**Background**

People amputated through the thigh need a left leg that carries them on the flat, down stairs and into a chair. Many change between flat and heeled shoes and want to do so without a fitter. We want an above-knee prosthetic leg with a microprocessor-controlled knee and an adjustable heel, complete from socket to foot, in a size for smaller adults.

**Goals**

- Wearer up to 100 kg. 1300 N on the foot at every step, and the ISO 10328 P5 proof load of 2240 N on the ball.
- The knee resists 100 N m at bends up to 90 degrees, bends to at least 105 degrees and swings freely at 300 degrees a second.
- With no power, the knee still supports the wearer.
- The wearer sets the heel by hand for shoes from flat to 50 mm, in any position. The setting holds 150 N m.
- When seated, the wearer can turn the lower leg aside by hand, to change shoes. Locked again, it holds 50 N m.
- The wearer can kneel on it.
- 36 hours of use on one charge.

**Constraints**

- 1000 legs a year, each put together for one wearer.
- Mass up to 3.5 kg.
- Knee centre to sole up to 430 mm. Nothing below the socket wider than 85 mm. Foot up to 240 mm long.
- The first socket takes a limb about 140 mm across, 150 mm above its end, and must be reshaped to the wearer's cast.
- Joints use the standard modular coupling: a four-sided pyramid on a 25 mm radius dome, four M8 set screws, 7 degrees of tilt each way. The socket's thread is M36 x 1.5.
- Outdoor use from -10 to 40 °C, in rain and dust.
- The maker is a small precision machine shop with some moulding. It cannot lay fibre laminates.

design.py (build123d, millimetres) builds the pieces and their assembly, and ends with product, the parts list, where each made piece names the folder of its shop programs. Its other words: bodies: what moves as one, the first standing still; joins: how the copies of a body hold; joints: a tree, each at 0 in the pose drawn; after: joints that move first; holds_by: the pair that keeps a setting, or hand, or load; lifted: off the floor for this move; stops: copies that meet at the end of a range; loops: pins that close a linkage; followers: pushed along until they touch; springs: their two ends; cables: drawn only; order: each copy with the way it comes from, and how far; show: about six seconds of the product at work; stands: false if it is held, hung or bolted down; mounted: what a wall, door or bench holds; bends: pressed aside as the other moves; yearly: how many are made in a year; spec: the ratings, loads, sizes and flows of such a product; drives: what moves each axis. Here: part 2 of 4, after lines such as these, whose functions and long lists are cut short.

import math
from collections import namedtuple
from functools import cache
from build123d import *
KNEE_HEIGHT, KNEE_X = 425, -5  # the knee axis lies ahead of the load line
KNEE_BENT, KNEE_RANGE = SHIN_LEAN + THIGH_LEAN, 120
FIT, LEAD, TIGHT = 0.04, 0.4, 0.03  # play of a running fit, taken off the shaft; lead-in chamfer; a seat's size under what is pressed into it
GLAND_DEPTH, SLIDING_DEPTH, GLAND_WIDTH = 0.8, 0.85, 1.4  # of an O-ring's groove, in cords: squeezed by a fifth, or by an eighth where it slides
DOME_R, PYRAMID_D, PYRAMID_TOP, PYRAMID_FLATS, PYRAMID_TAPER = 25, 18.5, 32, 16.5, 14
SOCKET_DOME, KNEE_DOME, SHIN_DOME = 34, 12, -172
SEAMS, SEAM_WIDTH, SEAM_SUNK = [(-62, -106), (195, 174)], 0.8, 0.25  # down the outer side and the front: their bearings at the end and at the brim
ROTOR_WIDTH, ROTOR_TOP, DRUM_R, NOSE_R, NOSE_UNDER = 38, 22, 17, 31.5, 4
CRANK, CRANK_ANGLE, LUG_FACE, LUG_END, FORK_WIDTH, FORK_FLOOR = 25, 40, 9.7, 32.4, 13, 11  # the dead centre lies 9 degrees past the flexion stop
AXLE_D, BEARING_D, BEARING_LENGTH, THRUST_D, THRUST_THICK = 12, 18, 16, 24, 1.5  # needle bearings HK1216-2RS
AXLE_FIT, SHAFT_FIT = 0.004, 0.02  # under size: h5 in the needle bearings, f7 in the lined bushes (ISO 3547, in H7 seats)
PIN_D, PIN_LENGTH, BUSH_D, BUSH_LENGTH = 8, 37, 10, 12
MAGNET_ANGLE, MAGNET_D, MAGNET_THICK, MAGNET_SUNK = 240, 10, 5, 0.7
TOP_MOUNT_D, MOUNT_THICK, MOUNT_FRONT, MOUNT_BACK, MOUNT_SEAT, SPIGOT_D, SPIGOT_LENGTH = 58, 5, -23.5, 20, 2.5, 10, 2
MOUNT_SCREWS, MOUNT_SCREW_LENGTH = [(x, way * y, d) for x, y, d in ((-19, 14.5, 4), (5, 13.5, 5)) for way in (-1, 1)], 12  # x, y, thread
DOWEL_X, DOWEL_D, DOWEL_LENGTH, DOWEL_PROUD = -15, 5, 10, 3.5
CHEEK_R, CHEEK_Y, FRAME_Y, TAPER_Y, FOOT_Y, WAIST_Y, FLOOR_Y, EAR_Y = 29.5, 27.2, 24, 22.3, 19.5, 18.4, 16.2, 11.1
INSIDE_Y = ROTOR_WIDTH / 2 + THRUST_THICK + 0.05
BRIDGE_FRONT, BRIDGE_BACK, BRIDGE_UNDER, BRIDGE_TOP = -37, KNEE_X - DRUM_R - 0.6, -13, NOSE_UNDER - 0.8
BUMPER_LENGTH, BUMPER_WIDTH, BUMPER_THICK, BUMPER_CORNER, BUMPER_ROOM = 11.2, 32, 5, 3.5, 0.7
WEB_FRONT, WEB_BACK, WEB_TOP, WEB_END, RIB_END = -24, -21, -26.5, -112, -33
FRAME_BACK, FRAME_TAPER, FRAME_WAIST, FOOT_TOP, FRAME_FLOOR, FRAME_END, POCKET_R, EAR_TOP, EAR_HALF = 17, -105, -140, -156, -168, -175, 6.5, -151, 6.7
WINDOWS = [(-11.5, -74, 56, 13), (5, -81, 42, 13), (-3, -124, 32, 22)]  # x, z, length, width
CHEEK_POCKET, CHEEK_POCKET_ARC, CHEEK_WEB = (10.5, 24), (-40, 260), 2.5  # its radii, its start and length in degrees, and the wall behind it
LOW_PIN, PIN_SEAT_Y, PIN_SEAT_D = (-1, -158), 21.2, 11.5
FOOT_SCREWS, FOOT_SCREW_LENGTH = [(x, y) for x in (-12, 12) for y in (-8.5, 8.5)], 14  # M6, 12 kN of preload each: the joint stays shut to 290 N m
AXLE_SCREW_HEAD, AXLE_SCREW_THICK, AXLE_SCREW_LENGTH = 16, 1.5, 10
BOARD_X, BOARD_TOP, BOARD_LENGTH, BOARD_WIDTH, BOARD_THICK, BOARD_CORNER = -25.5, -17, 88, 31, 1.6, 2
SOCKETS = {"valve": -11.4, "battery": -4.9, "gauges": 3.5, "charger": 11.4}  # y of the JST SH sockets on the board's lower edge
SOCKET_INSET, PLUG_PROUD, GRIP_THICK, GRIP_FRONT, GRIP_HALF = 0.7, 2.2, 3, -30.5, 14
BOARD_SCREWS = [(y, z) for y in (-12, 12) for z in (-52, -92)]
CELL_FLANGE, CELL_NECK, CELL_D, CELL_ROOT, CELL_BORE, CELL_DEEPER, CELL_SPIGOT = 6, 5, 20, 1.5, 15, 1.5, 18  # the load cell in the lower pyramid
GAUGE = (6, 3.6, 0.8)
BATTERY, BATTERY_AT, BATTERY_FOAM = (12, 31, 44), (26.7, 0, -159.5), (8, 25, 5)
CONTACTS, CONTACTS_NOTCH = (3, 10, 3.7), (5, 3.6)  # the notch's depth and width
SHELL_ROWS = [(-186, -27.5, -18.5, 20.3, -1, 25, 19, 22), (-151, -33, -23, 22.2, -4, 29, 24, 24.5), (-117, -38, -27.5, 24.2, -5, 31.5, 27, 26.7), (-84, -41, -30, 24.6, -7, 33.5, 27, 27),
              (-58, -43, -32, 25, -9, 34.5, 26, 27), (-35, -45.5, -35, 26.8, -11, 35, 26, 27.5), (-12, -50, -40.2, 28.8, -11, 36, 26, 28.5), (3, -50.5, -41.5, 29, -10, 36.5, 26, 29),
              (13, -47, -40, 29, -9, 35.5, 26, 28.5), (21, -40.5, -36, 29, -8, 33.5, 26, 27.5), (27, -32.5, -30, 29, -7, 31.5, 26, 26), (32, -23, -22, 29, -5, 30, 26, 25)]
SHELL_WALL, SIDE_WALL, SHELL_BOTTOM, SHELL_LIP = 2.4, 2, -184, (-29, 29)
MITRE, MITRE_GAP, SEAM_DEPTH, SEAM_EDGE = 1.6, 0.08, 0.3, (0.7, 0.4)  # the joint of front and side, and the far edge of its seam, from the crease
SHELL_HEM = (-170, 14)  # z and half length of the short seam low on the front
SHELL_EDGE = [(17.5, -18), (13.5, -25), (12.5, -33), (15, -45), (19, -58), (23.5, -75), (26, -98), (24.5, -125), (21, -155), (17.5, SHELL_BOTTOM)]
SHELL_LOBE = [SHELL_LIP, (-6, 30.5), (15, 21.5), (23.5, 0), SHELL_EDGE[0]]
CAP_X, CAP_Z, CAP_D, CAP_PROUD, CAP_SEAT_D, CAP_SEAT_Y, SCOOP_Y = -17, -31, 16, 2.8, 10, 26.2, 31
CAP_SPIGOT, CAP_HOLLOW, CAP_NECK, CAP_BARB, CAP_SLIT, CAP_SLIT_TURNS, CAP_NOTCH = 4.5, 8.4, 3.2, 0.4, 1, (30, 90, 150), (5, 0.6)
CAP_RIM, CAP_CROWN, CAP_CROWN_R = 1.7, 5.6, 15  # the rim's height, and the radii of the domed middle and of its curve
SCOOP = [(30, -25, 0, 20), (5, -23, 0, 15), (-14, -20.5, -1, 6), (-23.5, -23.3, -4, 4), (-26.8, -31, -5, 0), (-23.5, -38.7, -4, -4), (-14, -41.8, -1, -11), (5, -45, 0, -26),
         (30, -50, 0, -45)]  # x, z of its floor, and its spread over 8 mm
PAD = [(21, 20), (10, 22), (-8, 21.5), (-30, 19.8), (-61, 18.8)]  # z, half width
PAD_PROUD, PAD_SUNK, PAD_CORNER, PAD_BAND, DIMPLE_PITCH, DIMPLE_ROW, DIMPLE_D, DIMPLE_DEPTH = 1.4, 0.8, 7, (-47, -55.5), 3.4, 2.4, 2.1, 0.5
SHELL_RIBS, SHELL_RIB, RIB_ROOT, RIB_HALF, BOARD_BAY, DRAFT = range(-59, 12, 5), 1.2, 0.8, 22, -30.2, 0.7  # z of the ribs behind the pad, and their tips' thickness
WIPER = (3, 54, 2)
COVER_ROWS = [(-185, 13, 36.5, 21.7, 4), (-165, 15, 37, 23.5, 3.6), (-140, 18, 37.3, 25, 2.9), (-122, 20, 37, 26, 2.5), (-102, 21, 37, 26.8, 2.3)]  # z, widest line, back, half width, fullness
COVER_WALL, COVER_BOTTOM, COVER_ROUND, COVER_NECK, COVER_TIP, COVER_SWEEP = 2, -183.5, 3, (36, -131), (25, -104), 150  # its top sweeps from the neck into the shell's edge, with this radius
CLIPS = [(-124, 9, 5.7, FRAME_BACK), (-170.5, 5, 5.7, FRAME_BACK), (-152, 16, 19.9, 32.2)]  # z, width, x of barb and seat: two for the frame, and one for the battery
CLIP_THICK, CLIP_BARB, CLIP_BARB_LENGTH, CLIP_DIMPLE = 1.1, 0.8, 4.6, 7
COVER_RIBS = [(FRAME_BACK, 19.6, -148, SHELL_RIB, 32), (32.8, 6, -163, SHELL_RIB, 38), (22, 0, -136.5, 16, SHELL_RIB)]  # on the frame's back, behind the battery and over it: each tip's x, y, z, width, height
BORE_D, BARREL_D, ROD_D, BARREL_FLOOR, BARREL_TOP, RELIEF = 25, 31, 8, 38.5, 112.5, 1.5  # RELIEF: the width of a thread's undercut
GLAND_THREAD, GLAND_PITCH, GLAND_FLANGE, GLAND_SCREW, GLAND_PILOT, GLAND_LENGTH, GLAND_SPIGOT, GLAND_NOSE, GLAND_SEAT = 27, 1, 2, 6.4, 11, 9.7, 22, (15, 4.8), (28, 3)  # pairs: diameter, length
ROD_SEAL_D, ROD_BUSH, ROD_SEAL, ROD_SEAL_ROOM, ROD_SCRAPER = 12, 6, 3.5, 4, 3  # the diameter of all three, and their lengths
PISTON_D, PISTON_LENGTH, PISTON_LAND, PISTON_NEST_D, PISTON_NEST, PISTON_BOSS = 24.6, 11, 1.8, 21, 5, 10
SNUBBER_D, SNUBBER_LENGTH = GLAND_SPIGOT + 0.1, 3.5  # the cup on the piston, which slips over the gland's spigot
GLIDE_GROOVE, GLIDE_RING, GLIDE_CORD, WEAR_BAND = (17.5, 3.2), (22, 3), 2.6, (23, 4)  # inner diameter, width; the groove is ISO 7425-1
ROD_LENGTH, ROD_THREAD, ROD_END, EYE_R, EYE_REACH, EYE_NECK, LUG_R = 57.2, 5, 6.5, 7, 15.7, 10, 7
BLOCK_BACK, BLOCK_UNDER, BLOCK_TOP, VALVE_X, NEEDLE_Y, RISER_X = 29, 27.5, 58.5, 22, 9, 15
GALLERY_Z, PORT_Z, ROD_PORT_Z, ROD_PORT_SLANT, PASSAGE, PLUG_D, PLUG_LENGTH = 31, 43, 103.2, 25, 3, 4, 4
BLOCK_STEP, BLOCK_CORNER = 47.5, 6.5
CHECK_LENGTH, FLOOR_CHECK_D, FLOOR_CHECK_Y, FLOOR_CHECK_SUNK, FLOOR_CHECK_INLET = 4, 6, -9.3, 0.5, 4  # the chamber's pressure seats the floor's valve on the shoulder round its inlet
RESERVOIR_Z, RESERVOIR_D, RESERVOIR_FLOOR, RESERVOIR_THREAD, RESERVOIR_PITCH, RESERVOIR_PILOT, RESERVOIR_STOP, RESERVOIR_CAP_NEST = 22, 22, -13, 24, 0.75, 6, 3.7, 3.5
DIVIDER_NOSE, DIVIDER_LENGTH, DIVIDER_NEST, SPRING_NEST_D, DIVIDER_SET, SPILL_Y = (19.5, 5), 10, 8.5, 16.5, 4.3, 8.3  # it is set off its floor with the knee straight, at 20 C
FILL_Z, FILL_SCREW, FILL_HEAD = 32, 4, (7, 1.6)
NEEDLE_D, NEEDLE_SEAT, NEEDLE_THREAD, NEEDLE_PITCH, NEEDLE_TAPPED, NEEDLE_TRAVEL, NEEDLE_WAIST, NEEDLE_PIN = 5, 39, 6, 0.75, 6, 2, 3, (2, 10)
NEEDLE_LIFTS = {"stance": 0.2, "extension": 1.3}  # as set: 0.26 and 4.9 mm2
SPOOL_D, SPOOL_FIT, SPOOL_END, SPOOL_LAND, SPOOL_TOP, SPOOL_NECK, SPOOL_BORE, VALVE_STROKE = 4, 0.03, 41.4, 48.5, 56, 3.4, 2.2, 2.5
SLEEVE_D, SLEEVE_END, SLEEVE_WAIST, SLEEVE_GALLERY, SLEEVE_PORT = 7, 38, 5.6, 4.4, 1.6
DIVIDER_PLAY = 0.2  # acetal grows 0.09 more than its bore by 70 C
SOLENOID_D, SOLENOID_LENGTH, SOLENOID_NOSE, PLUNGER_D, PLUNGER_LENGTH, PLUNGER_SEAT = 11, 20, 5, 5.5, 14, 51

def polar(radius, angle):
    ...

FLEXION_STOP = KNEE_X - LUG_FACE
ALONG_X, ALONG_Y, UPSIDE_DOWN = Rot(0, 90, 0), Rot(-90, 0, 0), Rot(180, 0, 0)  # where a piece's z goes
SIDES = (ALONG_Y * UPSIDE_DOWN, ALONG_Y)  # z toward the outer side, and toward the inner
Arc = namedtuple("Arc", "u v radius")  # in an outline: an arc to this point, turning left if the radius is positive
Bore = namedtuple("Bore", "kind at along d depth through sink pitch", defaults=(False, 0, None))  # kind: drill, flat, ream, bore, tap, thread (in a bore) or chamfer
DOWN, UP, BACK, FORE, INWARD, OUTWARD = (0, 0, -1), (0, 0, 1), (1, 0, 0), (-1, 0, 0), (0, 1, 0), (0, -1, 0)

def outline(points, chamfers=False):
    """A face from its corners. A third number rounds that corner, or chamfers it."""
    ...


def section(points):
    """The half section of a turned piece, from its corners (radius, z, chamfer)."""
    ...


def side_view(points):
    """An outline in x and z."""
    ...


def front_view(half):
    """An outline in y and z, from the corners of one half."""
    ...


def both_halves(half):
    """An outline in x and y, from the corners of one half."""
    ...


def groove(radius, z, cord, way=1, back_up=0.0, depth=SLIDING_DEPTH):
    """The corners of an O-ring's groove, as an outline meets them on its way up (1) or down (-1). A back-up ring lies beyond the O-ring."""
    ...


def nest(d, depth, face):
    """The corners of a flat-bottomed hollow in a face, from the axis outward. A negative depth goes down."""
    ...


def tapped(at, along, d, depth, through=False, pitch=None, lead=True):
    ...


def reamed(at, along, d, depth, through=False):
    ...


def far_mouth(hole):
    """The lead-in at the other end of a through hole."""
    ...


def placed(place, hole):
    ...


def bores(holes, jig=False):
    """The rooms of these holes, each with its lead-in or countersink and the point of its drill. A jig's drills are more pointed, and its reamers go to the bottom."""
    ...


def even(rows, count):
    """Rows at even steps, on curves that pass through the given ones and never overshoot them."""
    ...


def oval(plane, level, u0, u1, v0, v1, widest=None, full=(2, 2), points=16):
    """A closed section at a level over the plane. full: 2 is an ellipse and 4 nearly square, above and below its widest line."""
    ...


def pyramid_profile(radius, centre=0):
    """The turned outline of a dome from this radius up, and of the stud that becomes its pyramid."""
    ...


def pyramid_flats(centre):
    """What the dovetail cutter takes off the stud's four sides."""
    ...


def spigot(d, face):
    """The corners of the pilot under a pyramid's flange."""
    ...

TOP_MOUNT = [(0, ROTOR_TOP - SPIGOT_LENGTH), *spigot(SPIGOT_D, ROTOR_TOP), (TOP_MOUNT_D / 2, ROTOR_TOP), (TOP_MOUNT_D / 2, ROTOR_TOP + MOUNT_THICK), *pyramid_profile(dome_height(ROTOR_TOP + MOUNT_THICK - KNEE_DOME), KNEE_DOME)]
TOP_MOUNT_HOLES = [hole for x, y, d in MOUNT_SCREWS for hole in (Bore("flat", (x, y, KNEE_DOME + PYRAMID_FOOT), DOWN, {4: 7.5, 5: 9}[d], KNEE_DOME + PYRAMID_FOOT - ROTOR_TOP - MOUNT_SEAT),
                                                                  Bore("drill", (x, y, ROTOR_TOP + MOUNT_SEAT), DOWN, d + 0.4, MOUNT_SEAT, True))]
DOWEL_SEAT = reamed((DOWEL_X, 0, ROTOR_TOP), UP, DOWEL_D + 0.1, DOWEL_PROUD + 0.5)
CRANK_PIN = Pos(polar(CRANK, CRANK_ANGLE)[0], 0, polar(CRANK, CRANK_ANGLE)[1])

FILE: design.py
EYE_WAY = Pos(KNEE_X) * CRANK_PIN * Rot(0, 90 - KNEE_RANGE, 0) * Pos(0, 0, EYE_R + 0.6)  # the roof over the rod's eye at full flexion


def make_top_pyramid():
    side = ROTOR_WIDTH / 2
    with BuildPart() as mount:
        revolve(section(TOP_MOUNT), Axis.Z)
        extrude(outline([(MOUNT_FRONT, -side, 4.5), (MOUNT_BACK, -side, 9), (MOUNT_BACK, side, 9), (MOUNT_FRONT, side, 4.5)]), KNEE_DOME + PYRAMID_TOP, mode=Mode.INTERSECT)
        add(pyramid_flats(KNEE_DOME) + bores(TOP_MOUNT_HOLES + [DOWEL_SEAT]), mode=Mode.SUBTRACT)
        with Locations(EYE_WAY):
            Box(TOP_MOUNT_D, FORK_WIDTH, 2 * EYE_R, align=(Align.CENTER, Align.CENTER, Align.MAX), mode=Mode.SUBTRACT)
    return mount.part


def on_lug(along, across):
    """A point of the crank's lug, from the knee axis: down and forward, as the lug stands at full flexion."""
    c, s = polar(1, KNEE_RANGE - 90)
    return along * c + across * s, along * s - across * c


ROTOR_SIDE = [(-math.sqrt(NOSE_R ** 2 - ROTOR_TOP ** 2), ROTOR_TOP), Arc(-math.sqrt(NOSE_R ** 2 - NOSE_UNDER ** 2), NOSE_UNDER, NOSE_R), (-DRUM_R, NOSE_UNDER), (-DRUM_R, 0),
              Arc(*polar(DRUM_R, 320), DRUM_R), (*on_lug(23.5, LUG_FACE), 5), (*on_lug(LUG_END, LUG_FACE), 2), (*on_lug(LUG_END, -2.8), 6), (MOUNT_BACK - KNEE_X - 1, ROTOR_TOP)]
MAGNET = Rot(0, 90 - MAGNET_ANGLE, 0) * Pos(0, 0, DRUM_R - MAGNET_THICK - MAGNET_SUNK)
ROTOR_BORES = [Bore("bore", (0, ROTOR_WIDTH / 2, 0), OUTWARD, BEARING_D - TIGHT - 0.01, ROTOR_WIDTH, True, BEARING_D + 2 * LEAD),
               placed(CRANK_PIN, reamed((0, ROTOR_WIDTH / 2, 0), OUTWARD, PIN_D - SHAFT_FIT - TIGHT, ROTOR_WIDTH, True))]
ROTOR_HOLES = [Bore("bore", (-KNEE_X, 0, ROTOR_TOP), DOWN, SPIGOT_D, SPIGOT_LENGTH + 0.3, False, SPIGOT_D + 2 * LEAD),
               reamed((DOWEL_X - KNEE_X, 0, ROTOR_TOP), DOWN, DOWEL_D - TIGHT, DOWEL_LENGTH - DOWEL_PROUD),
               *(tapped((x - KNEE_X, y, ROTOR_TOP), DOWN, d, MOUNT_SCREW_LENGTH - MOUNT_SEAT + 1.3) for x, y, d in MOUNT_SCREWS)]
MAGNET_SEAT = placed(MAGNET, Bore("flat", (0, 0, MAGNET_THICK + MAGNET_SUNK), DOWN, MAGNET_D + 0.1, MAGNET_THICK + MAGNET_SUNK))


def make_knee_rotor():
    """Its nose lands on the bumper when the knee is straight, and on the bridge 1.5 degrees further; its crank's lug lands on the frame's rib at full flexion."""
    with BuildPart() as rotor:
        extrude(side_view(ROTOR_SIDE), ROTOR_WIDTH / 2, both=True)
        with Locations((FORK_FLOOR, 0, 0)):
            Box(CRANK, FORK_WIDTH, 3 * ROTOR_TOP, align=(Align.MIN, Align.CENTER, Align.CENTER), mode=Mode.SUBTRACT)
        add(bores(ROTOR_BORES + ROTOR_HOLES + [far_mouth(ROTOR_BORES[0]), MAGNET_SEAT]), mode=Mode.SUBTRACT)
    return rotor.part


FRAME_SIDE = [(SHELL_LIP[0] + 5, CHEEK_R - 0.7, 2), (KNEE_X - 8, CHEEK_R, 60), (KNEE_X + CHEEK_R - 1, CHEEK_R, CHEEK_R - 1), (KNEE_X + CHEEK_R - 1, -11.5, 27), (8, -28, 14), (FRAME_BACK, -62, 40), (FRAME_BACK, FRAME_END),
              (-FRAME_BACK, FRAME_END), (-FRAME_BACK, FOOT_TOP, 40), (WEB_FRONT, WEB_END - 3), (WEB_FRONT, RIB_END, 14), (BRIDGE_FRONT, BRIDGE_UNDER - 1), (BRIDGE_FRONT, 12, 10), (SHELL_LIP[0] + 3.2, 24.2, POCKET_R)]
FRAME_FRONT = [(CHEEK_Y, CHEEK_R + 1), (CHEEK_Y, -18), (FRAME_Y, -21.5, POCKET_R), (FRAME_Y, FRAME_TAPER, 100), (TAPER_Y, FOOT_TOP, 20), (FOOT_Y, FRAME_END)]
FRAME_FOOT = [(WAIST_Y, FRAME_WAIST, 40), (FLOOR_Y, FRAME_FLOOR, 2.6)]
FRAME_EARS = [FRAME_FOOT[0], (WAIST_Y + (FLOOR_Y - WAIST_Y) * (EAR_TOP - FRAME_WAIST) / (FRAME_FLOOR - FRAME_WAIST), EAR_TOP, 2.6), (EAR_Y, EAR_TOP, 1), (EAR_Y, FRAME_FLOOR, 2.6)]
AXLE_HALF = CHEEK_Y - AXLE_SCREW_THICK
FRAME_BORES = [reamed((KNEE_X, AXLE_HALF, 0), OUTWARD, AXLE_D - TIGHT, 2 * AXLE_HALF, True),
               reamed((LOW_PIN[0], PIN_SEAT_Y, LOW_PIN[1]), OUTWARD, PIN_D - SHAFT_FIT - TIGHT, 2 * PIN_SEAT_Y, True)]
FRAME_HOLES = [*(Bore("flat", (KNEE_X, way * CHEEK_Y, 0), (0, -way, 0), AXLE_SCREW_HEAD + 0.5, AXLE_SCREW_THICK) for way in (-1, 1)),
               *(Bore("flat", (LOW_PIN[0], way * FRAME_Y, LOW_PIN[1]), (0, -way, 0), PIN_SEAT_D, FRAME_Y - PIN_SEAT_Y) for way in (-1, 1)),
               *(tapped((CAP_X, way * FRAME_Y, CAP_Z), (0, -way, 0), 4, 7) for way in (-1, 1)),
               *(tapped((BOARD_X, y, z), BACK, 2.5, WEB_BACK - BOARD_X, True) for y, z in BOARD_SCREWS),
               *(Bore("flat", (CLIPS[1][2], way * TAPER_Y, CLIPS[1][0]), (0, -way, 0), CLIP_DIMPLE, TAPER_Y - FOOT_Y + CLIP_BARB) for way in (-1, 1))]
FLOOR_HOLES = [reamed((0, 0, FRAME_END), UP, CELL_SPIGOT, FRAME_FLOOR - FRAME_END, True), *(Bore("drill", (x, y, FRAME_END), UP, 6.4, FRAME_FLOOR - FRAME_END, True) for x, y in FOOT_SCREWS)]
BUMPER = Pos(BRIDGE_BACK, 0, NOSE_UNDER - BUMPER_THICK)
CONTACTS_Z = FRAME_END + BATTERY_FOAM[0] / 2


def bumper_outline(gap=0.0):
    return both_halves([(0, BUMPER_WIDTH / 2 + gap), (-BUMPER_LENGTH - gap, BUMPER_WIDTH / 2 + gap, BUMPER_CORNER + gap)])


def between_cheeks(top, bottom):
    return front_view([(INSIDE_Y, top, POCKET_R), (INSIDE_Y, bottom, POCKET_R)])


def make_knee_frame():
    """A channel, open at the back: two sides with the cheeks, the bumper's bridge, the flexion stop's rib, the board's web, the damper's ears and the floor."""
    far = 2 * CHEEK_R
    with BuildPart() as frame:
        extrude(side_view(FRAME_SIDE), CHEEK_Y, both=True)
        extrude(front_view(FRAME_FRONT), far, both=True, mode=Mode.INTERSECT)
        extrude(front_view([(INSIDE_Y, far), (INSIDE_Y, BRIDGE_TOP)]), far, both=True, mode=Mode.SUBTRACT)
        extrude(BUMPER * bumper_outline(BUMPER_ROOM), BUMPER_THICK, dir=UP, mode=Mode.SUBTRACT)
        extrude(Pos(BRIDGE_BACK) * between_cheeks(far, WEB_TOP), far, dir=BACK, mode=Mode.SUBTRACT)
        extrude(Pos(FLEXION_STOP) * between_cheeks(0, RIB_END - POCKET_R), far, dir=BACK, mode=Mode.SUBTRACT)
        extrude(Pos(WEB_FRONT) * between_cheeks(BRIDGE_UNDER, WEB_END), far, dir=FORE, mode=Mode.SUBTRACT)
        extrude(Pos(WEB_BACK) * front_view([(WAIST_Y, RIB_END, POCKET_R), *FRAME_EARS]), far, dir=BACK, mode=Mode.SUBTRACT)
        extrude(front_view([(WAIST_Y, WEB_END, POCKET_R), *FRAME_EARS]), far, both=True, mode=Mode.SUBTRACT)
        for way in (-1, 1):
            extrude(Pos(way * EAR_HALF) * front_view([(WAIST_Y, WEB_END, POCKET_R), *FRAME_FOOT]), far, dir=(way, 0, 0), mode=Mode.SUBTRACT)
        with BuildSketch(Plane.YZ.offset(FRAME_BACK)):  # the way of the battery's leads, potted behind their contacts
            with Locations((0, FRAME_FLOOR)):
                SlotOverall(2 * (FRAME_FLOOR - CONTACTS_Z) + CONTACTS[0], CONTACTS_NOTCH[1], rotation=90)
        extrude(amount=-CONTACTS_NOTCH[0], mode=Mode.SUBTRACT)
        with Locations(*(Pos(BOARD_X, y, z) * ALONG_X for y, z in BOARD_SCREWS)):
            Cylinder(3, WEB_FRONT - BOARD_X, align=(Align.CENTER, Align.CENTER, Align.MIN))
        with BuildSketch(Plane.XZ):
            for x, z, length, width in WINDOWS:
                with Locations((x, z)):
                    SlotOverall(length, width, rotation=90)
        extrude(amount=CHEEK_Y, both=True, mode=Mode.SUBTRACT)
        for way in (-1, 1):
            with BuildSketch(Plane.XZ.offset(way * (INSIDE_Y + CHEEK_WEB))):
                SlotArc(CenterArc((KNEE_X, 0), sum(CHEEK_POCKET) / 2, *CHEEK_POCKET_ARC, mode=Mode.PRIVATE), CHEEK_POCKET[1] - CHEEK_POCKET[0])
            extrude(amount=CHEEK_Y, dir=(0, -way, 0), mode=Mode.SUBTRACT)
        add(bores(FRAME_BORES + FRAME_HOLES + FLOOR_HOLES), mode=Mode.SUBTRACT)
    return frame.part


def axle_profile(d, half):
    return [(0, -half), (d / 2, -half, 0.6), (d / 2, half, 0.6), (0, half)]


KNEE_AXLE, DAMPER_PIN = axle_profile(AXLE_D - AXLE_FIT, AXLE_HALF), axle_profile(PIN_D - SHAFT_FIT, PIN_LENGTH / 2)
KNEE_AXLE_HOLES = [tapped((0, 0, way * AXLE_HALF), (0, 0, -way), 6, AXLE_SCREW_LENGTH + 1.6) for way in (-1, 1)]


def make_knee_axle():
    with BuildPart() as axle:
        revolve(section(KNEE_AXLE), Axis.Z)
        add(bores(KNEE_AXLE_HOLES), mode=Mode.SUBTRACT)
    return axle.part


def make_damper_pin():
    with BuildPart() as pin:
        revolve(section(DAMPER_PIN), Axis.Z)
    return pin.part


def make_extension_bumper():
    """Polyurethane, 90 Shore A, in a pocket whose rim lets it be squeezed by an eighth at most"""
    with BuildPart() as bumper:
        extrude(bumper_outline(), BUMPER_THICK, dir=UP)
    return bumper.part


LOW_MOUNT_FACE, LOW_MOUNT_R = SHIN_DOME - FRAME_END, 20
CELL_START, CELL_END = LOW_MOUNT_FACE + CELL_FLANGE, LOW_MOUNT_FACE + CELL_FLANGE + CELL_NECK
LOW_MOUNT = [*nest(CELL_BORE, CELL_END + CELL_DEEPER - LOW_MOUNT_FACE + SPIGOT_LENGTH, LOW_MOUNT_FACE - SPIGOT_LENGTH), *spigot(CELL_SPIGOT, LOW_MOUNT_FACE), (LOW_MOUNT_R, LOW_MOUNT_FACE, LEAD), (LOW_MOUNT_R, CELL_START),
             (CELL_D / 2 + CELL_ROOT, CELL_START), Arc(CELL_D / 2, CELL_START + CELL_ROOT, -CELL_ROOT), (CELL_D / 2, CELL_END - CELL_ROOT), Arc(CELL_D / 2 + CELL_ROOT, CELL_END, -CELL_ROOT),
             (LOW_MOUNT_R, CELL_END), *pyramid_profile(LOW_MOUNT_R)]
LOW_MOUNT_HOLES = [tapped((x, y, LOW_MOUNT_FACE), UP, 6, CELL_FLANGE, True) for x, y in FOOT_SCREWS]
# Four half bridges in the neck's bore. The front two make one bridge and the rear two another, so that sideways bending cancels in each: their sum is the load, and their difference the heel or toe moment.
# They lie at the neck's upper root, where the bore's wall is strained most: calibrated under weights, each bridge gives about 0.02 mV/V for 1000 N, and 0.4 for 150 N m.
GAUGE_TURNS, GAUGE_Z = (45, 135, 225, 315), SHIN_DOME - CELL_START + 1.5
GAUGES = [Pos(0, 0, GAUGE_Z) * Rot(0, 0, turn) for turn in GAUGE_TURNS]


def make_lower_pyramid():
    """Its hollow neck is the load cell. It lies below the damper's lower pin, so it carries all that the leg carries, and none of the damper's thrust."""
    with BuildPart() as mount:
        revolve(section(LOW_MOUNT), Axis.Z)
        add(pyramid_flats(0) + bores(LOW_MOUNT_HOLES), mode=Mode.SUBTRACT)
    return mount.part


def make_strain_gauge():
    """As it lies on the bore's wall."""
    length, width, thick = GAUGE
    with BuildPart() as gauge:
        add(Pos(0, 0, -length / 2) * make_ring(CELL_BORE - 2 * thick, CELL_BORE, length))
        Box(CELL_BORE, width, length, align=(Align.MIN, Align.CENTER, Align.CENTER), mode=Mode.INTERSECT)
    return gauge.part


BOARD = Pos(BOARD_X, 0, BOARD_TOP) * Location(Plane((0, 0, 0), x_dir=OUTWARD, z_dir=FORE))
BOARD_HOLES = [(-y, z - BOARD_TOP) for y, z in BOARD_SCREWS]


PLUG_PLACES = {name: BOARD * Pos(-y, -BOARD_LENGTH + SOCKET_INSET, BOARD_THICK) for name, y in SOCKETS.items()}


def make_control_board():
    with BuildPart() as board:
        with BuildSketch():
            RectangleRounded(BOARD_WIDTH, BOARD_LENGTH, BOARD_CORNER, align=(Align.CENTER, Align.MAX))
            with Locations(BOARD_HOLES):
                Circle(2.7 / 2, mode=Mode.SUBTRACT)
        extrude(amount=BOARD_THICK)
    return board.part


PLUG_X, PLUG_END = BOARD_X - BOARD_THICK - 1.4, BOARD_TOP - BOARD_LENGTH + SOCKET_INSET - PLUG_PROUD
LEAD_WIDTHS = {"valve": 1.4, "battery": 2.9, "gauges": 3.6, "charger": 1.4}


def make_cable_grip():
    """A rubber comb under the web's end, which takes the leads' pull off their plugs"""
    with BuildPart() as grip:
        with BuildSketch():
            add(both_halves([(WEB_BACK, WAIST_Y - POCKET_R - 0.3), (WEB_FRONT - 0.5, WAIST_Y - POCKET_R - 0.3), (WEB_FRONT - 0.5, GRIP_HALF), (GRIP_FRONT, GRIP_HALF, 1)]))
            for name, y in SOCKETS.items():
                with Locations((PLUG_X + 1, y)):
                    RectangleRounded(5, LEAD_WIDTHS[name], 0.5, align=(Align.MAX, Align.CENTER), mode=Mode.SUBTRACT)
        extrude(amount=GRIP_THICK)
    return grip.part


# ======== Knee covers

def shell_rows():
    """The shell's rows at even steps, each led by the factor by which its lean widens a wall."""
    rows = even(SHELL_ROWS, 26)
    return [(math.hypot(1, (b[1] - a[1]) / (b[0] - a[0])), *row) for a, row, b in zip(rows[:1] + rows, rows, rows[1:] + rows[-1:])]


def crown(z, front, x, y):
    """A level line across the shell's front, from crease to crease."""
    shoulder = front + 0.36 * (x - front)
    return Edge.make_spline([(x, y, z), (shoulder, 0.64 * y, z), (front, 0, z), (shoulder, -0.64 * y, z), (x, -y, z)], parameters=[0, 1, 2.6, 4.2, 5.2])


def flank(z, start, widest, back):
    """A level line along the shell's side, from the crease to the back edge."""
    (xc, yc), (xw, yw), (xb, yb) = start, widest, back
    return Edge.make_spline([(xc, yc, z), ((xc + xw) / 2, 0.27 * yc + 0.73 * yw, z), (xw, yw, z), ((xw + xb) / 2, 0.72 * yw + 0.28 * yb, z), (xb, yb, z)], parameters=[0, 1, 2, 3.1, 4.2])


def linked(*points):
    return list(map(Edge.make_line, points, points[1:]))


@cache
def shell_form():
    """All that lies behind the shell's front."""
    sections = []
    for _, z, front, x, y, *_ in shell_rows():
        sections.append(Wire([crown(z, front, x, y), *linked((x, -y, z), (0, -y, z), (0, y, z), (x, y, z))]))
    return Solid.make_loft(sections)


def scoop(wall=0.0):
    """The hollow round a side cap, which fans out toward the back."""
    rims = [[Vector(x + k * dx, SCOOP_Y - wall + 8 * k, z + k * dz) + Vector(dx, 0, dz) * (3 * wall / (dx ** 2 + dz ** 2)) for x, z, dx, dz in SCOOP] for k in (0, 1)]
    return Solid.make_loft([Wire([Edge.make_spline(rim, parameters=list(range(len(rim)))), Edge.make_line(rim[-1], rim[0])]) for rim in rims])

def shell_side():
    with BuildSketch(Plane.XZ) as side:
        with BuildLine():
            Spline(SHELL_LOBE)
            Spline(SHELL_EDGE)
            Polyline(SHELL_EDGE[-1], (-60, SHELL_BOTTOM), (-60, SHELL_LIP[1]), SHELL_LIP)
        make_face()
    return side.sketch


def front_slot(z, half, width):
    """What cuts a level groove across the front."""
    return Solid.extrude(front_view([(half, z), (half, z - width)]), (-60, 0, 0))


def pad_prism(gap=0.0):
    with BuildPart() as prism:
        with BuildSketch(Plane.YZ) as pad:
            rows = [(PAD[0][0] + gap, PAD[0][1]), *PAD[1:-1], (PAD[-1][0] - gap, PAD[-1][1])]
            with BuildLine():
                left, right = (Spline([(way * (half + gap), z) for z, half in rows]) for way in (-1, 1))
                Line(left @ 0, right @ 0)
                Line(left @ 1, right @ 1)
            make_face()
            fillet(pad.vertices(), PAD_CORNER + gap)
        extrude(amount=-60)
    return prism.part


def shell_rib(z):
    """It bears on the frame's bridge or sides, and spares the board."""
    tip = min(max(BRIDGE_FRONT + (WEB_FRONT - BRIDGE_FRONT) * (BRIDGE_UNDER - 2 - z) / (BRIDGE_UNDER - RIB_END + 2), BRIDGE_FRONT), WEB_FRONT) - 0.1
    root, bay = 30 * math.tan(math.radians(DRAFT)), BOARD_WIDTH / 2 + 1
    with BuildPart() as rib:
        with BuildSketch(Plane((tip - 30, 0, z), x_dir=INWARD, z_dir=BACK)):
            Rectangle(2 * (RIB_HALF + root), SHELL_RIB + 2 * root)
        extrude(amount=30, taper=DRAFT)
        extrude(Pos(0, 0, z) * both_halves([(0, bay + 1), (BOARD_BAY, bay, 2)]), SHELL_WALL, both=True, mode=Mode.SUBTRACT)
    return rib.part


def make_knee_shell():
    """The crowned front. With its two sides bonded on along the creases, it slides over the frame. The ribs behind the pad carry the wearer who kneels."""
    sections = []
    for lean, z, front, x, y, *_ in shell_rows():
        face, back = crown(z, front, x, y), crown(z, front + lean * SHELL_WALL, x + lean * MITRE, y - MITRE)
        sections.append(Wire([face, *linked(face @ 1, back @ 1), back, *linked(back @ 0, face @ 0)]))
    with BuildPart() as shell:
        add([shell_rib(z) for z in SHELL_RIBS])
        add(Pos(2 * PAD_SUNK) * shell_form(), mode=Mode.INTERSECT)
        add(Solid.make_loft(sections))
        split(bisect_by=Plane.XY.offset(SHELL_BOTTOM))
        with Locations((SHELL_LIP[0], 0, PAD[0][0])):
            Box(30, 80, 30, align=(Align.MIN, Align.CENTER, Align.MIN), mode=Mode.SUBTRACT)
        add(pad_prism(0.2) - Pos(PAD_SUNK) * shell_form(), mode=Mode.SUBTRACT)
        add(front_slot(*SHELL_HEM, SEAM_WIDTH) - Pos(SEAM_WIDTH / 2) * shell_form(), mode=Mode.SUBTRACT)
        inside = shell.faces().sort_by(SortBy.AREA)[-1]
        fillet([edge for root in inside.inner_wires() for edge in root.edges() if edge.length > RIB_HALF], RIB_ROOT)
    return shell.part


CAP_PLACE = Pos(CAP_X, 0, CAP_Z) * ALONG_Y
CAP_GROOVE_D, CAP_GROOVE = CAP_SEAT_D + 2 * CAP_BARB + 0.3, SCOOP_Y - CAP_SEAT_Y - CAP_NECK


@cache
def moulded_side():
    """The inner side, with its scoop and the screw's well."""
    sections = []
    for lean, z, _, x, y, xw, yw, xb, yb in shell_rows():
        face = flank(z, (x + lean * SEAM_EDGE[0], y + SEAM_EDGE[1]), (xw, yw), (xb, yb))
        back = flank(z, (x + lean * (MITRE + MITRE_GAP), y - MITRE), (xw, yw - SIDE_WALL), (xb, yb - SIDE_WALL))
        sections.append(Wire([face, *linked(face @ 1, back @ 1), back, *linked(back @ 0, (x + lean * (SEAM_DEPTH + MITRE_GAP), y - SEAM_DEPTH, z), face @ 0)]))
    boss = CAP_SEAT_D / 2 + SIDE_WALL
    with BuildPart() as side:
        extrude(shell_side(), 50, both=True)
        add(Solid.make_loft(sections), mode=Mode.INTERSECT)
        add(scoop(SIDE_WALL) & side_room(SIDE_WALL / 2) & Solid.extrude(shell_side().face(), (0, 50, 0)))
        add(scoop(), mode=Mode.SUBTRACT)
        with Locations(CAP_PLACE * Pos(0, 0, FRAME_Y)):
            Cone(boss - 0.3, boss - 0.1, SCOOP_Y - FRAME_Y - SIDE_WALL / 2, align=(Align.CENTER, Align.CENTER, Align.MIN))
        with Locations(CAP_PLACE * Pos(0, 0, SCOOP_Y)):
            CounterBoreHole(2.3, CAP_SEAT_D / 2, SCOOP_Y - CAP_SEAT_Y, SCOOP_Y - FRAME_Y)
    return side.part


def side_room(depth):
    """All that lies deeper than this under the inner side's face."""
    sections = []
    for lean, z, _, x, y, xw, yw, xb, yb in shell_rows():
        line = flank(z, (x + lean * depth, y - depth / 2), (xw, yw - depth), (xb, yb - depth))
        sections.append(Wire([line, *linked(line @ 1, (45, yb - depth, z), (45, 0, z), (-65, 0, z), (-65, y - depth / 2, z), line @ 0)]))
    return Solid.make_loft(sections)


def make_inner_shell_side():
    with BuildPart() as side:
        add(moulded_side())
        with Locations(CAP_PLACE * Pos(0, 0, CAP_SEAT_Y)):  # for the cap's barb
            Cylinder(CAP_GROOVE_D / 2, CAP_GROOVE, align=(Align.CENTER, Align.CENTER, Align.MIN), mode=Mode.SUBTRACT)
    return side.part


def make_outer_shell_side():
    with BuildPart() as side:
        mirror(make_inner_shell_side(), Plane.XZ)
    return side.part


def make_kneeling_pad():
    """Staggered rows of dimples, and a plain band between two grooves at its lower end."""
    face = (Pos(-PAD_PROUD) * shell_form()).faces().sort_by(Axis.X)[0]
    dimples = []
    for k in range(int((PAD[0][0] - PAD_BAND[0]) / DIMPLE_ROW) - 1):
        z, shift = PAD_BAND[0] + (k + 1) * DIMPLE_ROW, k % 2 / 2
        count = int((min(even(PAD, 40), key=lambda row: abs(row[0] - z))[1] - 2.6 - max(z - 15, 0)) / DIMPLE_PITCH - shift)
        for y in (DIMPLE_PITCH * (n + shift) for n in range(-count - k % 2, count + 1)):
            point, normal = face.find_intersection_points(Axis((-60, y, z), BACK))[0]
            dimples.append(Plane(point, z_dir=normal))
    with BuildPart() as pad:
        add(pad_prism())
        add(Pos(-PAD_PROUD) * shell_form(), mode=Mode.INTERSECT)
        add(Pos(PAD_SUNK) * shell_form(), mode=Mode.SUBTRACT)
        with Locations(dimples):
            Cone(DIMPLE_D / 2 - DIMPLE_DEPTH, DIMPLE_D / 2 + DIMPLE_DEPTH, 2 * DIMPLE_DEPTH, mode=Mode.SUBTRACT)
        for z in PAD_BAND:
            add(front_slot(z, PAD[-1][1] - 2, 1) - Pos(DIMPLE_DEPTH - PAD_PROUD) * shell_form(), mode=Mode.SUBTRACT)
    return pad.part


def make_dust_lip():
    with BuildPart() as lip:
        Box(*WIPER, align=(Align.MIN, Align.CENTER, Align.MAX))
    return lip.part


CAP_STEM, CAP_CREST = CAP_SEAT_D / 2 - 0.1, CAP_SEAT_D / 2 + CAP_BARB
SIDE_CAP = [(0, 0), (CAP_HOLLOW / 2, 0), (CAP_HOLLOW / 2, -CAP_SPIGOT), (CAP_STEM - 0.1, -CAP_SPIGOT), (CAP_CREST, 0.9 - CAP_SPIGOT), (CAP_CREST, -CAP_NECK),
            (CAP_STEM, -CAP_NECK), (CAP_STEM, 0), (CAP_D / 2, 0), (CAP_D / 2, CAP_RIM - 1), Arc(CAP_D / 2 - 1, CAP_RIM, 1), (CAP_CROWN, CAP_RIM), Arc(0, CAP_PROUD, CAP_CROWN_R)]


def make_side_cap():
    """A domed middle in a flat rim. Six fingers snap over the shell's screw. A notch under the rim takes a blade to lift it."""
    with BuildPart() as cap:
        revolve(section(SIDE_CAP), Axis.Z)
        with Locations(*(Rot(0, 0, turn) for turn in CAP_SLIT_TURNS)):
            Box(CAP_D, CAP_SLIT, CAP_SPIGOT, align=(Align.CENTER, Align.CENTER, Align.MAX), mode=Mode.SUBTRACT)
        with Locations((CAP_D / 2, 0)):
            Cylinder(CAP_NOTCH[0] / 2, 2 * CAP_NOTCH[1], mode=Mode.SUBTRACT)
    return cap.part


def cover_form(wall=0.0):
    """The cover's body, or what lies so deep in it, from its floor up."""
    body = Solid.make_loft([oval(Plane.XY, z, 2 * widest - back + wall, back - wall, wall - half, half - wall, full=(n, n), points=32) for z, widest, back, half, n in even(COVER_ROWS, 8)])
    return body.split(Plane(Pos(COVER_NECK[0], 0, COVER_BOTTOM + wall) * Rot(0, -DRAFT, 0)))


def over_cover():
    """All that lies above and behind the cover's top edge."""
    x, z = COVER_NECK
    return Solid.extrude(Pos(0, -50) * side_view([(x + 5, z - 7), COVER_NECK, Arc(*COVER_TIP, COVER_SWEEP), (COVER_TIP[0], 0), (x + 5, 0)]), (0, 100, 0))


def clip_face(z, seat):
    """The y and the lean of the face on which a clip lies: the battery's side, or the frame's."""
    if seat > FRAME_BACK:
        return BATTERY[1] / 2 + 0.15, math.tan(math.radians(DRAFT))
    (y0, z0), (y1, z1) = ((FRAME_Y, FRAME_TAPER), (TAPER_Y, FOOT_TOP)) if z > FOOT_TOP else ((TAPER_Y, FOOT_TOP), (FOOT_Y, FRAME_END))
    return y0 + (y1 - y0) * (z - z0) / (z1 - z0) + 0.1, (y1 - y0) / (z1 - z0)


def cover_rib(x, y, z, width, height):
    """From its tip toward the back, with draft."""
    return Solid.extrude_taper(Plane((x + 35, y, z), x_dir=INWARD, z_dir=FORE) * Face.make_rect(*(size + 70 * math.tan(math.radians(DRAFT)) for size in (width, height))), (-35, 0, 0), DRAFT)


def cover_clip(z, width, barb, seat):
    """An arm with a barb that is ramped both ways, and a seat behind it."""
    (y, lean), tip, heel, taper = clip_face(z, seat), barb - CLIP_BARB_LENGTH / 2, barb + CLIP_BARB_LENGTH / 2, math.tan(math.radians(DRAFT))
    plan = outline([(tip, 0), (barb, -CLIP_BARB), (heel - CLIP_BARB, -CLIP_BARB), (heel, 0), (seat, 0), (seat, -CLIP_BARB - 0.2), (40, -CLIP_BARB - 0.2 - (40 - seat) * taper),
                    (40, CLIP_THICK + (40 - tip) * taper), (tip, CLIP_THICK)])
    return Solid.extrude(Pos(0, y - lean * width, z - width) * plan, (0, 2 * lean * width, 2 * width)) & cover_rib(tip, y, z, 10, width)


def make_battery_cover():
    """It closes the shell's back, cradles the battery, and fades into the calf. Four clips hold it on the frame's sides; pulled off by its neck with about 20 N, it draws the battery from its contacts."""
    with BuildPart() as fittings:
        add([cover_clip(*sizes) for sizes in CLIPS] + [cover_rib(*sizes) for sizes in COVER_RIBS])
        mirror(about=Plane.XZ)
        add(cover_form(COVER_WALL / 2) + Solid.extrude(Pos(0.6, -40) * shell_side().face(), (0, 80, 0)), mode=Mode.INTERSECT)
    with BuildPart() as cover:
        add(cover_form())
        fillet(cover.faces().sort_by(Axis.Z)[0].edges(), COVER_ROUND)
        hollow = cover_form(COVER_WALL)
        add(hollow.fillet(COVER_ROUND - COVER_WALL, hollow.faces().sort_by(Axis.Z)[0].edges()), mode=Mode.SUBTRACT)
        extrude(Pos(0.3) * shell_side(), 40, both=True, mode=Mode.SUBTRACT)
        add(over_cover(), mode=Mode.SUBTRACT)
        opening = (cover_form(COVER_WALL / 2) - over_cover()).faces().filter_by(GeomType.CYLINDER)[0]
        add(Solid.extrude(Pos(0.05) * opening, (-8, 0, 0)), mode=Mode.SUBTRACT)  # it blunts the top edge
        with Locations((0, 0, COVER_BOTTOM)):
            Cylinder(LOW_MOUNT_R + 1, 12, mode=Mode.SUBTRACT)
        add(fittings.part)
    return cover.part


def make_battery_foam():
    """Closed-cell, and squeezed by a quarter: it seals round the contacts, and presses the battery into its cradle"""
    with BuildPart() as foam:
        with BuildSketch():
            Rectangle(*BATTERY_FOAM[:2])
            Rectangle(CONTACTS[0] + 0.6, CONTACTS[1] + 0.6, mode=Mode.SUBTRACT)
        extrude(amount=BATTERY_FOAM[2])
    return foam.part


# ======== Damper
# A gallery joins the valves to the reservoir. As the knee bends, oil leaves the chamber under the piston by the stance needle, and in swing by the solenoid's spool too;
# the rod's side fills through the extension needle and the check valve beside it. As it straightens, oil leaves the rod's side by the riser and the extension needle, and
# the chamber fills through the check valve in its floor. Without current the spool is shut, so the knee stays supportive.
# As set, it yields at about 100 degrees a second under 60 N m, and takes 5 to 6 N m to swing at 350. Its lever is 18 mm with the knee straight, 25 at 50 degrees, 18 at 90 and 14 at 100:
# 100 N m give 115 bar at 90 degrees, and 150 at 100.
# The extension spring and the oil's pressure push the rod out with 30 N when the knee is straight, against about 13 N of its seals.
# The reservoir's spring keeps 1.3 to 1.9 bar on 32 ml of oil. Of the reservoir's 5.2 ml the rod takes 2.1; the rest serves from -20 C, with 0.7 ml left for seepage, to 90 C.
# Beyond that its piston's ring uncovers a spill hole, so the oil never goes solid. The damper is filled under vacuum through a port of its own.

HALF = BARREL_D / 2
RISER_R, BLOCK_CHAMFER = 3.5, 2.5
DAMPER_SIDE = [(-HALF, BLOCK_TOP), (-HALF, RESERVOIR_Z - 7, 10), (-LUG_R, LUG_R - 1, 7), (-LUG_R, -LUG_R, LUG_R), (LUG_R, -LUG_R, LUG_R), (LUG_R, LUG_R - 1, 7), (HALF - 0.5, RESERVOIR_Z - 7, 10),
               (HALF - 0.5, BLOCK_UNDER, 4.2), (BLOCK_BACK, BLOCK_UNDER), (BLOCK_BACK, BLOCK_TOP)]
LUG_HALF, LUG_TOP, CHECK_X = EAR_Y - 0.9, 8.5, VALVE_X - PASSAGE / 2 - 0.3
CYLINDER = [Bore("bore", (0, 0, BARREL_TOP), DOWN, BORE_D, BARREL_TOP - BARREL_FLOOR), Bore("bore", (0, 0, BARREL_TOP), DOWN, GLAND_THREAD - GLAND_PITCH, GLAND_PILOT),
            Bore("bore", (0, 0, BARREL_TOP), DOWN, *GLAND_SEAT, False, GLAND_SEAT[0] + 0.6), Bore("thread", (0, 0, BARREL_TOP), DOWN, GLAND_THREAD, GLAND_SCREW + 1.5, pitch=GLAND_PITCH)]
RESERVOIR_BORES = [Bore("bore", (0, HALF, RESERVOIR_Z), OUTWARD, RESERVOIR_D, HALF - RESERVOIR_FLOOR), Bore("bore", (0, HALF, RESERVOIR_Z), OUTWARD, RESERVOIR_THREAD - RESERVOIR_PITCH, RESERVOIR_PILOT),
                   Bore("thread", (0, HALF, RESERVOIR_Z), OUTWARD, RESERVOIR_THREAD, RESERVOIR_STOP + 1.15, pitch=RESERVOIR_PITCH)]
SEAL_LEAD_INS = [Bore("chamfer", (0, 0, BARREL_TOP - GLAND_PILOT), DOWN, BORE_D, 1, sink=BORE_D + 2 * LEAD),
                 Bore("chamfer", (0, HALF - RESERVOIR_PILOT, RESERVOIR_Z), OUTWARD, RESERVOIR_D, 1, sink=RESERVOIR_D + 2 * LEAD)]
LUG_BORE = reamed((0, LUG_HALF, 0), OUTWARD, BUSH_D, 2 * LUG_HALF, True)
RISER_WAY = Vector(RISER_X, NEEDLE_Y, 0).normalized()
# Each passage: its mouth, which a plug closes, its direction and its depth
PASSAGES = [((BLOCK_BACK, 0, PORT_Z), FORE, BLOCK_BACK - 11),  # chamber to spool
            ((BLOCK_BACK, -NEEDLE_Y, PORT_Z), FORE, BLOCK_BACK - 5),  # chamber to stance needle
            ((BLOCK_BACK, NEEDLE_Y, PORT_Z), FORE, BLOCK_BACK - RISER_X),  # riser to extension needle
            ((BLOCK_BACK, NEEDLE_Y, GALLERY_Z), FORE, BLOCK_BACK - RISER_X),  # gallery to riser, by a check valve
            ((BLOCK_BACK, -NEEDLE_Y, GALLERY_Z), FORE, BLOCK_BACK - 3),  # gallery to reservoir
            ((VALVE_X, HALF, GALLERY_Z), OUTWARD, HALF + NEEDLE_Y),  # the gallery
            ((RISER_X, NEEDLE_Y, BARREL_TOP), DOWN, PLUG_LENGTH)]  # the riser
RISER_STEPS = [(3.8, BARREL_TOP, 76), (3.4, 76, PORT_Z + 2), (PASSAGE, PORT_Z + 2, GALLERY_Z)]  # diameter, from, to
PLUGS = [Location(Plane(at, z_dir=along)) for at, along, _ in PASSAGES]
CHECKS = [Pos(0, FLOOR_CHECK_Y, BARREL_FLOOR - FLOOR_CHECK_SUNK) * UPSIDE_DOWN, Pos(CHECK_X, NEEDLE_Y, GALLERY_Z) * Rot(0, -90, 0)]
NEEDLE_PLACES = [Pos(VALVE_X, way * NEEDLE_Y, lift) for way, lift in zip((-1, 1), NEEDLE_LIFTS.values())]
NEEDLE_RING, NEEDLE_COLLAR = 45.8, 47.6
NEEDLE_PINS = [Pos(VALVE_X - (NEEDLE_WAIST + NEEDLE_PIN[0]) / 2 - 0.1, way * HALF, NEEDLE_COLLAR + NEEDLE_TRAVEL + NEEDLE_PIN[0] / 2) * side for way, side in zip((-1, 1), SIDES[::-1])]
FILL_PORT = Pos(BLOCK_BACK, 0, FILL_Z) * ALONG_X
ROD_PORT_WAY = RISER_WAY * polar(1, ROD_PORT_SLANT)[0] + Vector(DOWN) * polar(1, ROD_PORT_SLANT)[1]  # drilled aslant through the barrel's mouth, so it has no outer end
ROD_PORT = Bore("drill", tuple(Vector(0, 0, ROD_PORT_Z) + RISER_WAY * CYLINDER[1].d / 2 - ROD_PORT_WAY * 1.5), tuple(ROD_PORT_WAY), PASSAGE, 6.6)
SOLENOID_PORT = [Bore("flat", (VALVE_X, 0, BLOCK_TOP), DOWN, 7.2, BLOCK_TOP - PLUNGER_SEAT), Bore("thread", (VALVE_X, 0, BLOCK_TOP), DOWN, 8, SOLENOID_NOSE + 1.2, pitch=0.75)]
CHECK_SEAT = BLOCK_BACK - CHECK_X + CHECK_LENGTH
OIL_WAYS = [*(Bore("drill", at, along, PASSAGE, depth) for at, along, depth in PASSAGES[:-1]), *(Bore("drill", (RISER_X, NEEDLE_Y, top), DOWN, d, top - end) for d, top, end in RISER_STEPS),
            *(Bore("ream", at, along, PLUG_D, CHECK_SEAT if k == 3 else PLUG_LENGTH) for k, (at, along, _) in enumerate(PASSAGES)), ROD_PORT,
            Bore("drill", (0, FLOOR_CHECK_Y, BARREL_FLOOR), DOWN, FLOOR_CHECK_INLET, BARREL_FLOOR - RESERVOIR_Z - RESERVOIR_D / 2 + LEAD, True),
            Bore("ream", (0, FLOOR_CHECK_Y, BARREL_FLOOR), DOWN, FLOOR_CHECK_D, FLOOR_CHECK_SUNK + CHECK_LENGTH),
            *(hole for way in (-1, 1) for hole in (Bore("drill", (VALVE_X, way * NEEDLE_Y, BLOCK_TOP), DOWN, PASSAGE, BLOCK_TOP - GALLERY_Z),
                                                   Bore("ream", (VALVE_X, way * NEEDLE_Y, BLOCK_TOP), DOWN, NEEDLE_D, BLOCK_TOP - NEEDLE_SEAT - 0.6),
                                                   tapped((VALVE_X, way * NEEDLE_Y, BLOCK_TOP), DOWN, NEEDLE_THREAD, NEEDLE_TAPPED, pitch=NEEDLE_PITCH, lead=False))),
            *(placed(pin, Bore("ream", (0, 0, 0), UP, NEEDLE_PIN[0] - 0.02, NEEDLE_PIN[1] + 0.2)) for pin in NEEDLE_PINS),
            Bore("drill", (-HALF, SPILL_Y, RESERVOIR_Z), BACK, 1, HALF - RESERVOIR_D / 2 + 0.2, True),
            Bore("drill", (VALVE_X, 0, PLUNGER_SEAT), DOWN, SPOOL_D, PLUNGER_SEAT - GALLERY_Z), Bore("ream", (VALVE_X, 0, PLUNGER_SEAT), DOWN, SLEEVE_D - TIGHT, PLUNGER_SEAT - SLEEVE_END - 0.15),
            placed(FILL_PORT, tapped((0, 0, 0), DOWN, FILL_SCREW, BLOCK_BACK - VALVE_X - 1, True, lead=False))]


def barrel_outline():
    """The barrel, drawn out on one side to hold the riser."""
    away = math.hypot(RISER_X, NEEDLE_Y)
    c, s = polar(1, math.degrees(math.acos((HALF - RISER_R) / away)))
    corners = [(away + RISER_R * c, -RISER_R * s), Arc(away + RISER_R * c, RISER_R * s, RISER_R), (HALF * c, HALF * s), Arc(-HALF, 0, HALF), Arc(HALF * c, -HALF * s, HALF)]
    return Rot(0, 0, math.degrees(math.atan2(NEEDLE_Y, RISER_X))) * outline(corners)


def make_damper_body():
    """Its cylinder is honed to Ra 0.2, and hard anodised."""
    with BuildPart() as body:
        extrude(side_view(DAMPER_SIDE), HALF, both=True)
        extrude(outline([(-HALF, -HALF), (BLOCK_BACK, -HALF, BLOCK_CHAMFER), (BLOCK_BACK, HALF, BLOCK_CHAMFER), (-HALF, HALF)], chamfers=True), BLOCK_TOP, both=True, mode=Mode.INTERSECT)
        with BuildSketch(Plane.XY.offset(BLOCK_STEP)):  # slimmer above the plugs
            Rectangle(BLOCK_BACK, BARREL_D, align=(Align.MIN, Align.CENTER))
            RectangleRounded(2 * VALVE_X + SOLENOID_D, BARREL_D, BLOCK_CORNER, mode=Mode.SUBTRACT)
        extrude(amount=BLOCK_TOP - BLOCK_STEP, mode=Mode.SUBTRACT)
        extrude(Pos(0, 0, BLOCK_TOP) * barrel_outline(), BARREL_TOP - BLOCK_TOP)
        with Locations((0, HALF, LUG_TOP), (0, -HALF, LUG_TOP)):
            Box(BARREL_D, 2 * (HALF - LUG_HALF), LUG_TOP + LUG_R, align=(Align.CENTER, Align.CENTER, Align.MAX), mode=Mode.SUBTRACT)
        for room in bores(CYLINDER + RESERVOIR_BORES + SEAL_LEAD_INS + [LUG_BORE, far_mouth(LUG_BORE)] + SOLENOID_PORT) + bores(OIL_WAYS, jig=True):
            add(room, mode=Mode.SUBTRACT)
    return body.part


GLAND_CORD = 1.5
GLAND_LAND, GLAND_ROOT = GLAND_WIDTH * GLAND_CORD - GLAND_SEAT[1], GLAND_SEAT[0] / 2 - GLAND_DEPTH * GLAND_CORD
GLAND_RING, ROD_SEAL_TOP, SCRAPER_SEAT = (GLAND_LAND - GLAND_SEAT[1]) / 2, ROD_BUSH + ROD_SEAL_ROOM - GLAND_LENGTH, GLAND_NOSE[1] - ROD_SCRAPER
SEAL_SEAT_R, GLAND_BORE = ROD_SEAL_D / 2, ROD_D + 0.2  # the seat is H7, in which the ISO 2795 bush closes to H7 round the chromed f7 rod
GLAND = [(SEAL_SEAT_R, -GLAND_LENGTH, LEAD), (GLAND_SPIGOT / 2, -GLAND_LENGTH, LEAD), (GLAND_SPIGOT / 2, -GLAND_SCREW), (GLAND_THREAD / 2, -GLAND_SCREW, 0.5), (GLAND_THREAD / 2, -GLAND_SEAT[1]),
         (GLAND_ROOT, -GLAND_SEAT[1]), (GLAND_ROOT, GLAND_LAND), (GLAND_SEAT[0] / 2 - FIT / 2, GLAND_LAND), (GLAND_SEAT[0] / 2 - FIT / 2, 0), (HALF - 0.3, 0), (HALF - 0.3, GLAND_FLANGE, 1),
         (GLAND_NOSE[0] / 2, GLAND_FLANGE), (GLAND_NOSE[0] / 2, GLAND_NOSE[1], LEAD), (SEAL_SEAT_R, GLAND_NOSE[1], 0.3), (SEAL_SEAT_R, SCRAPER_SEAT), (GLAND_BORE / 2, SCRAPER_SEAT),
         (GLAND_BORE / 2, ROD_SEAL_TOP), (SEAL_SEAT_R, ROD_SEAL_TOP)]
GLAND_HOLES = [Bore("drill", (0, way * 10, GLAND_FLANGE), DOWN, 3, 3) for way in (-1, 1)]


def make_damper_gland():
    """From below it takes the rod's lip seal, and the bush that guides the rod in the oil and shuts the seal in; from above, the scraper."""
    with BuildPart() as gland:
        revolve(section(GLAND), Axis.Z)
        add(bores(GLAND_HOLES), mode=Mode.SUBTRACT)
    return gland.part


def make_rod_seal():
    """Its two lips point down, to the oil."""
    inner, outer = ROD_D / 2, ROD_SEAL_D / 2
    with BuildPart() as seal:
        revolve(section([(inner + 0.1, 0), (inner - 0.2, 0.5 - ROD_SEAL), (inner + 0.5, -ROD_SEAL), ((inner + outer) / 2, -ROD_SEAL / 2), (outer - 0.5, -ROD_SEAL), (outer + 0.2, 0.5 - ROD_SEAL), (outer - 0.1, 0)]), Axis.Z)
    return seal.part


def make_rod_scraper():
    """Its lip points up, to the dirt."""
    inner, outer = ROD_D / 2, (ROD_SEAL_D + TIGHT) / 2
    with BuildPart() as scraper:
        revolve(section([(inner + 0.4, 0), (outer, 0, 0.2), (outer, ROD_SCRAPER), (outer - 0.6, ROD_SCRAPER), (inner + 0.9, ROD_SCRAPER / 2), (inner + 0.3, ROD_SCRAPER), (inner - 0.1, ROD_SCRAPER)]), Axis.Z)
    return scraper.part


PISTON_RING, BAND_TOP = -PISTON_LAND - GLIDE_GROOVE[1] / 2, PISTON_NEST - PISTON_LENGTH
PISTON = [(0, -PISTON_LENGTH), (PISTON_D / 2, -PISTON_LENGTH, 0.3),
          *(corner for d, width, top in ((*WEAR_BAND, BAND_TOP), (*GLIDE_GROOVE, -PISTON_LAND)) for corner in ((PISTON_D / 2, top - width), (d / 2, top - width), (d / 2, top), (PISTON_D / 2, top))),
          (PISTON_D / 2, SNUBBER_LENGTH, LEAD), *nest(SNUBBER_D, -SNUBBER_LENGTH, SNUBBER_LENGTH)[::-1]]
PISTON_HOLES = [tapped((0, 0, 0), DOWN, ROD_THREAD, ROD_END + 1.2, lead=False)]  # blind, so that no oil passes the thread


def make_damper_piston():
    """A PTFE glide ring on an O-ring seals it, and a wear band guides it: its own lands stand clear of the bore.
    In the last 8 degrees of extension its cup traps oil under the gland, which leaves by a gap of 0.05: about 10 N m at 300 degrees a second, so the shin lands softly."""
    with BuildPart() as piston:
        revolve(section(PISTON), Axis.Z)
        with BuildSketch(Plane.XY.offset(-PISTON_LENGTH)):  # the spring's nest
            Circle(PISTON_NEST_D / 2)
            Circle(PISTON_BOSS / 2, mode=Mode.SUBTRACT)
        extrude(amount=PISTON_NEST, mode=Mode.SUBTRACT)
        add(bores(PISTON_HOLES), mode=Mode.SUBTRACT)
    return piston.part


ROD_ENDS = (-ROD_END, ROD_LENGTH + ROD_END)
ROD_NECK = ROD_THREAD / 2 - 0.55
ROD = [(0, ROD_ENDS[0]), (ROD_THREAD / 2, ROD_ENDS[0], 0.6), (ROD_THREAD / 2, -RELIEF), (ROD_NECK, -RELIEF), (ROD_NECK, 0), (ROD_D / 2 - FIT / 2, 0, 0.2),
       (ROD_D / 2 - FIT / 2, ROD_LENGTH, 0.2), (ROD_NECK, ROD_LENGTH), (ROD_NECK, ROD_LENGTH + RELIEF), (ROD_THREAD / 2, ROD_LENGTH + RELIEF), (ROD_THREAD / 2, ROD_ENDS[1], 0.6), (0, ROD_ENDS[1])]


def make_damper_rod():
    """Each shoulder bears with 25 mm2 on tempered steel, and is tightened with 4 N m: 150 bar add 290 MPa to its 160. The seals slip over it on a thimble."""
    with BuildPart() as rod:
        revolve(section(ROD), Axis.Z)
    return rod.part


EYE_HOLES = [reamed((0, BUSH_LENGTH / 2, 0), OUTWARD, BUSH_D, BUSH_LENGTH, True), tapped((0, 0, -EYE_REACH), UP, ROD_THREAD, ROD_END + 1.2, lead=False)]


def make_rod_eye():
    with BuildPart() as eye:
        extrude(side_view([(-EYE_NECK / 2, -EYE_REACH), (EYE_NECK / 2, -EYE_REACH), (EYE_R, -EYE_R / 2, 20), (EYE_R, EYE_R, EYE_R), (-EYE_R, EYE_R, EYE_R), (-EYE_R, -EYE_R / 2, 20)]), BUSH_LENGTH / 2, both=True)
        add(bores(EYE_HOLES), mode=Mode.SUBTRACT)
    return eye.part


DIVIDER_RING, DIVIDER_R = DIVIDER_NOSE[1] + 2.5, (RESERVOIR_D - DIVIDER_PLAY) / 2
DIVIDER = [(0, 0), (DIVIDER_NOSE[0] / 2, 0, LEAD), (DIVIDER_NOSE[0] / 2, DIVIDER_NOSE[1]), (DIVIDER_R, DIVIDER_NOSE[1], LEAD), *((min(r, DIVIDER_R), z) for r, z in groove(RESERVOIR_D / 2, DIVIDER_RING, 1.5)),
           (DIVIDER_R, DIVIDER_LENGTH, LEAD), *nest(SPRING_NEST_D, -DIVIDER_NEST, DIVIDER_LENGTH)[::-1]]


def make_reservoir_piston():
    with BuildPart() as piston:
        revolve(section(DIVIDER), Axis.Z)
    return piston.part


CAP_RELIEF = 1.1
RESERVOIR_CAP = [*nest(SPRING_NEST_D, RESERVOIR_CAP_NEST, -RESERVOIR_STOP), (RESERVOIR_THREAD / 2, -RESERVOIR_STOP, 0.5), (RESERVOIR_THREAD / 2, -CAP_RELIEF), (RESERVOIR_THREAD / 2 - 0.6, -CAP_RELIEF),
                 (RESERVOIR_THREAD / 2 - 0.6, 0), (RESERVOIR_THREAD / 2 + 1, 0), (RESERVOIR_THREAD / 2 + 1, 1, LEAD), (0, 1)]
RESERVOIR_CAP_HOLES = [Bore("drill", (way * 4, 0, 1), DOWN, 2, 1 + RESERVOIR_STOP - RESERVOIR_CAP_NEST, True) for way in (-1, 1)]  # vents, which take the pin key too


def make_reservoir_cap():
    with BuildPart() as cap:
        revolve(section(RESERVOIR_CAP), Axis.Z)
        add(bores(RESERVOIR_CAP_HOLES), mode=Mode.SUBTRACT)
    return cap.part
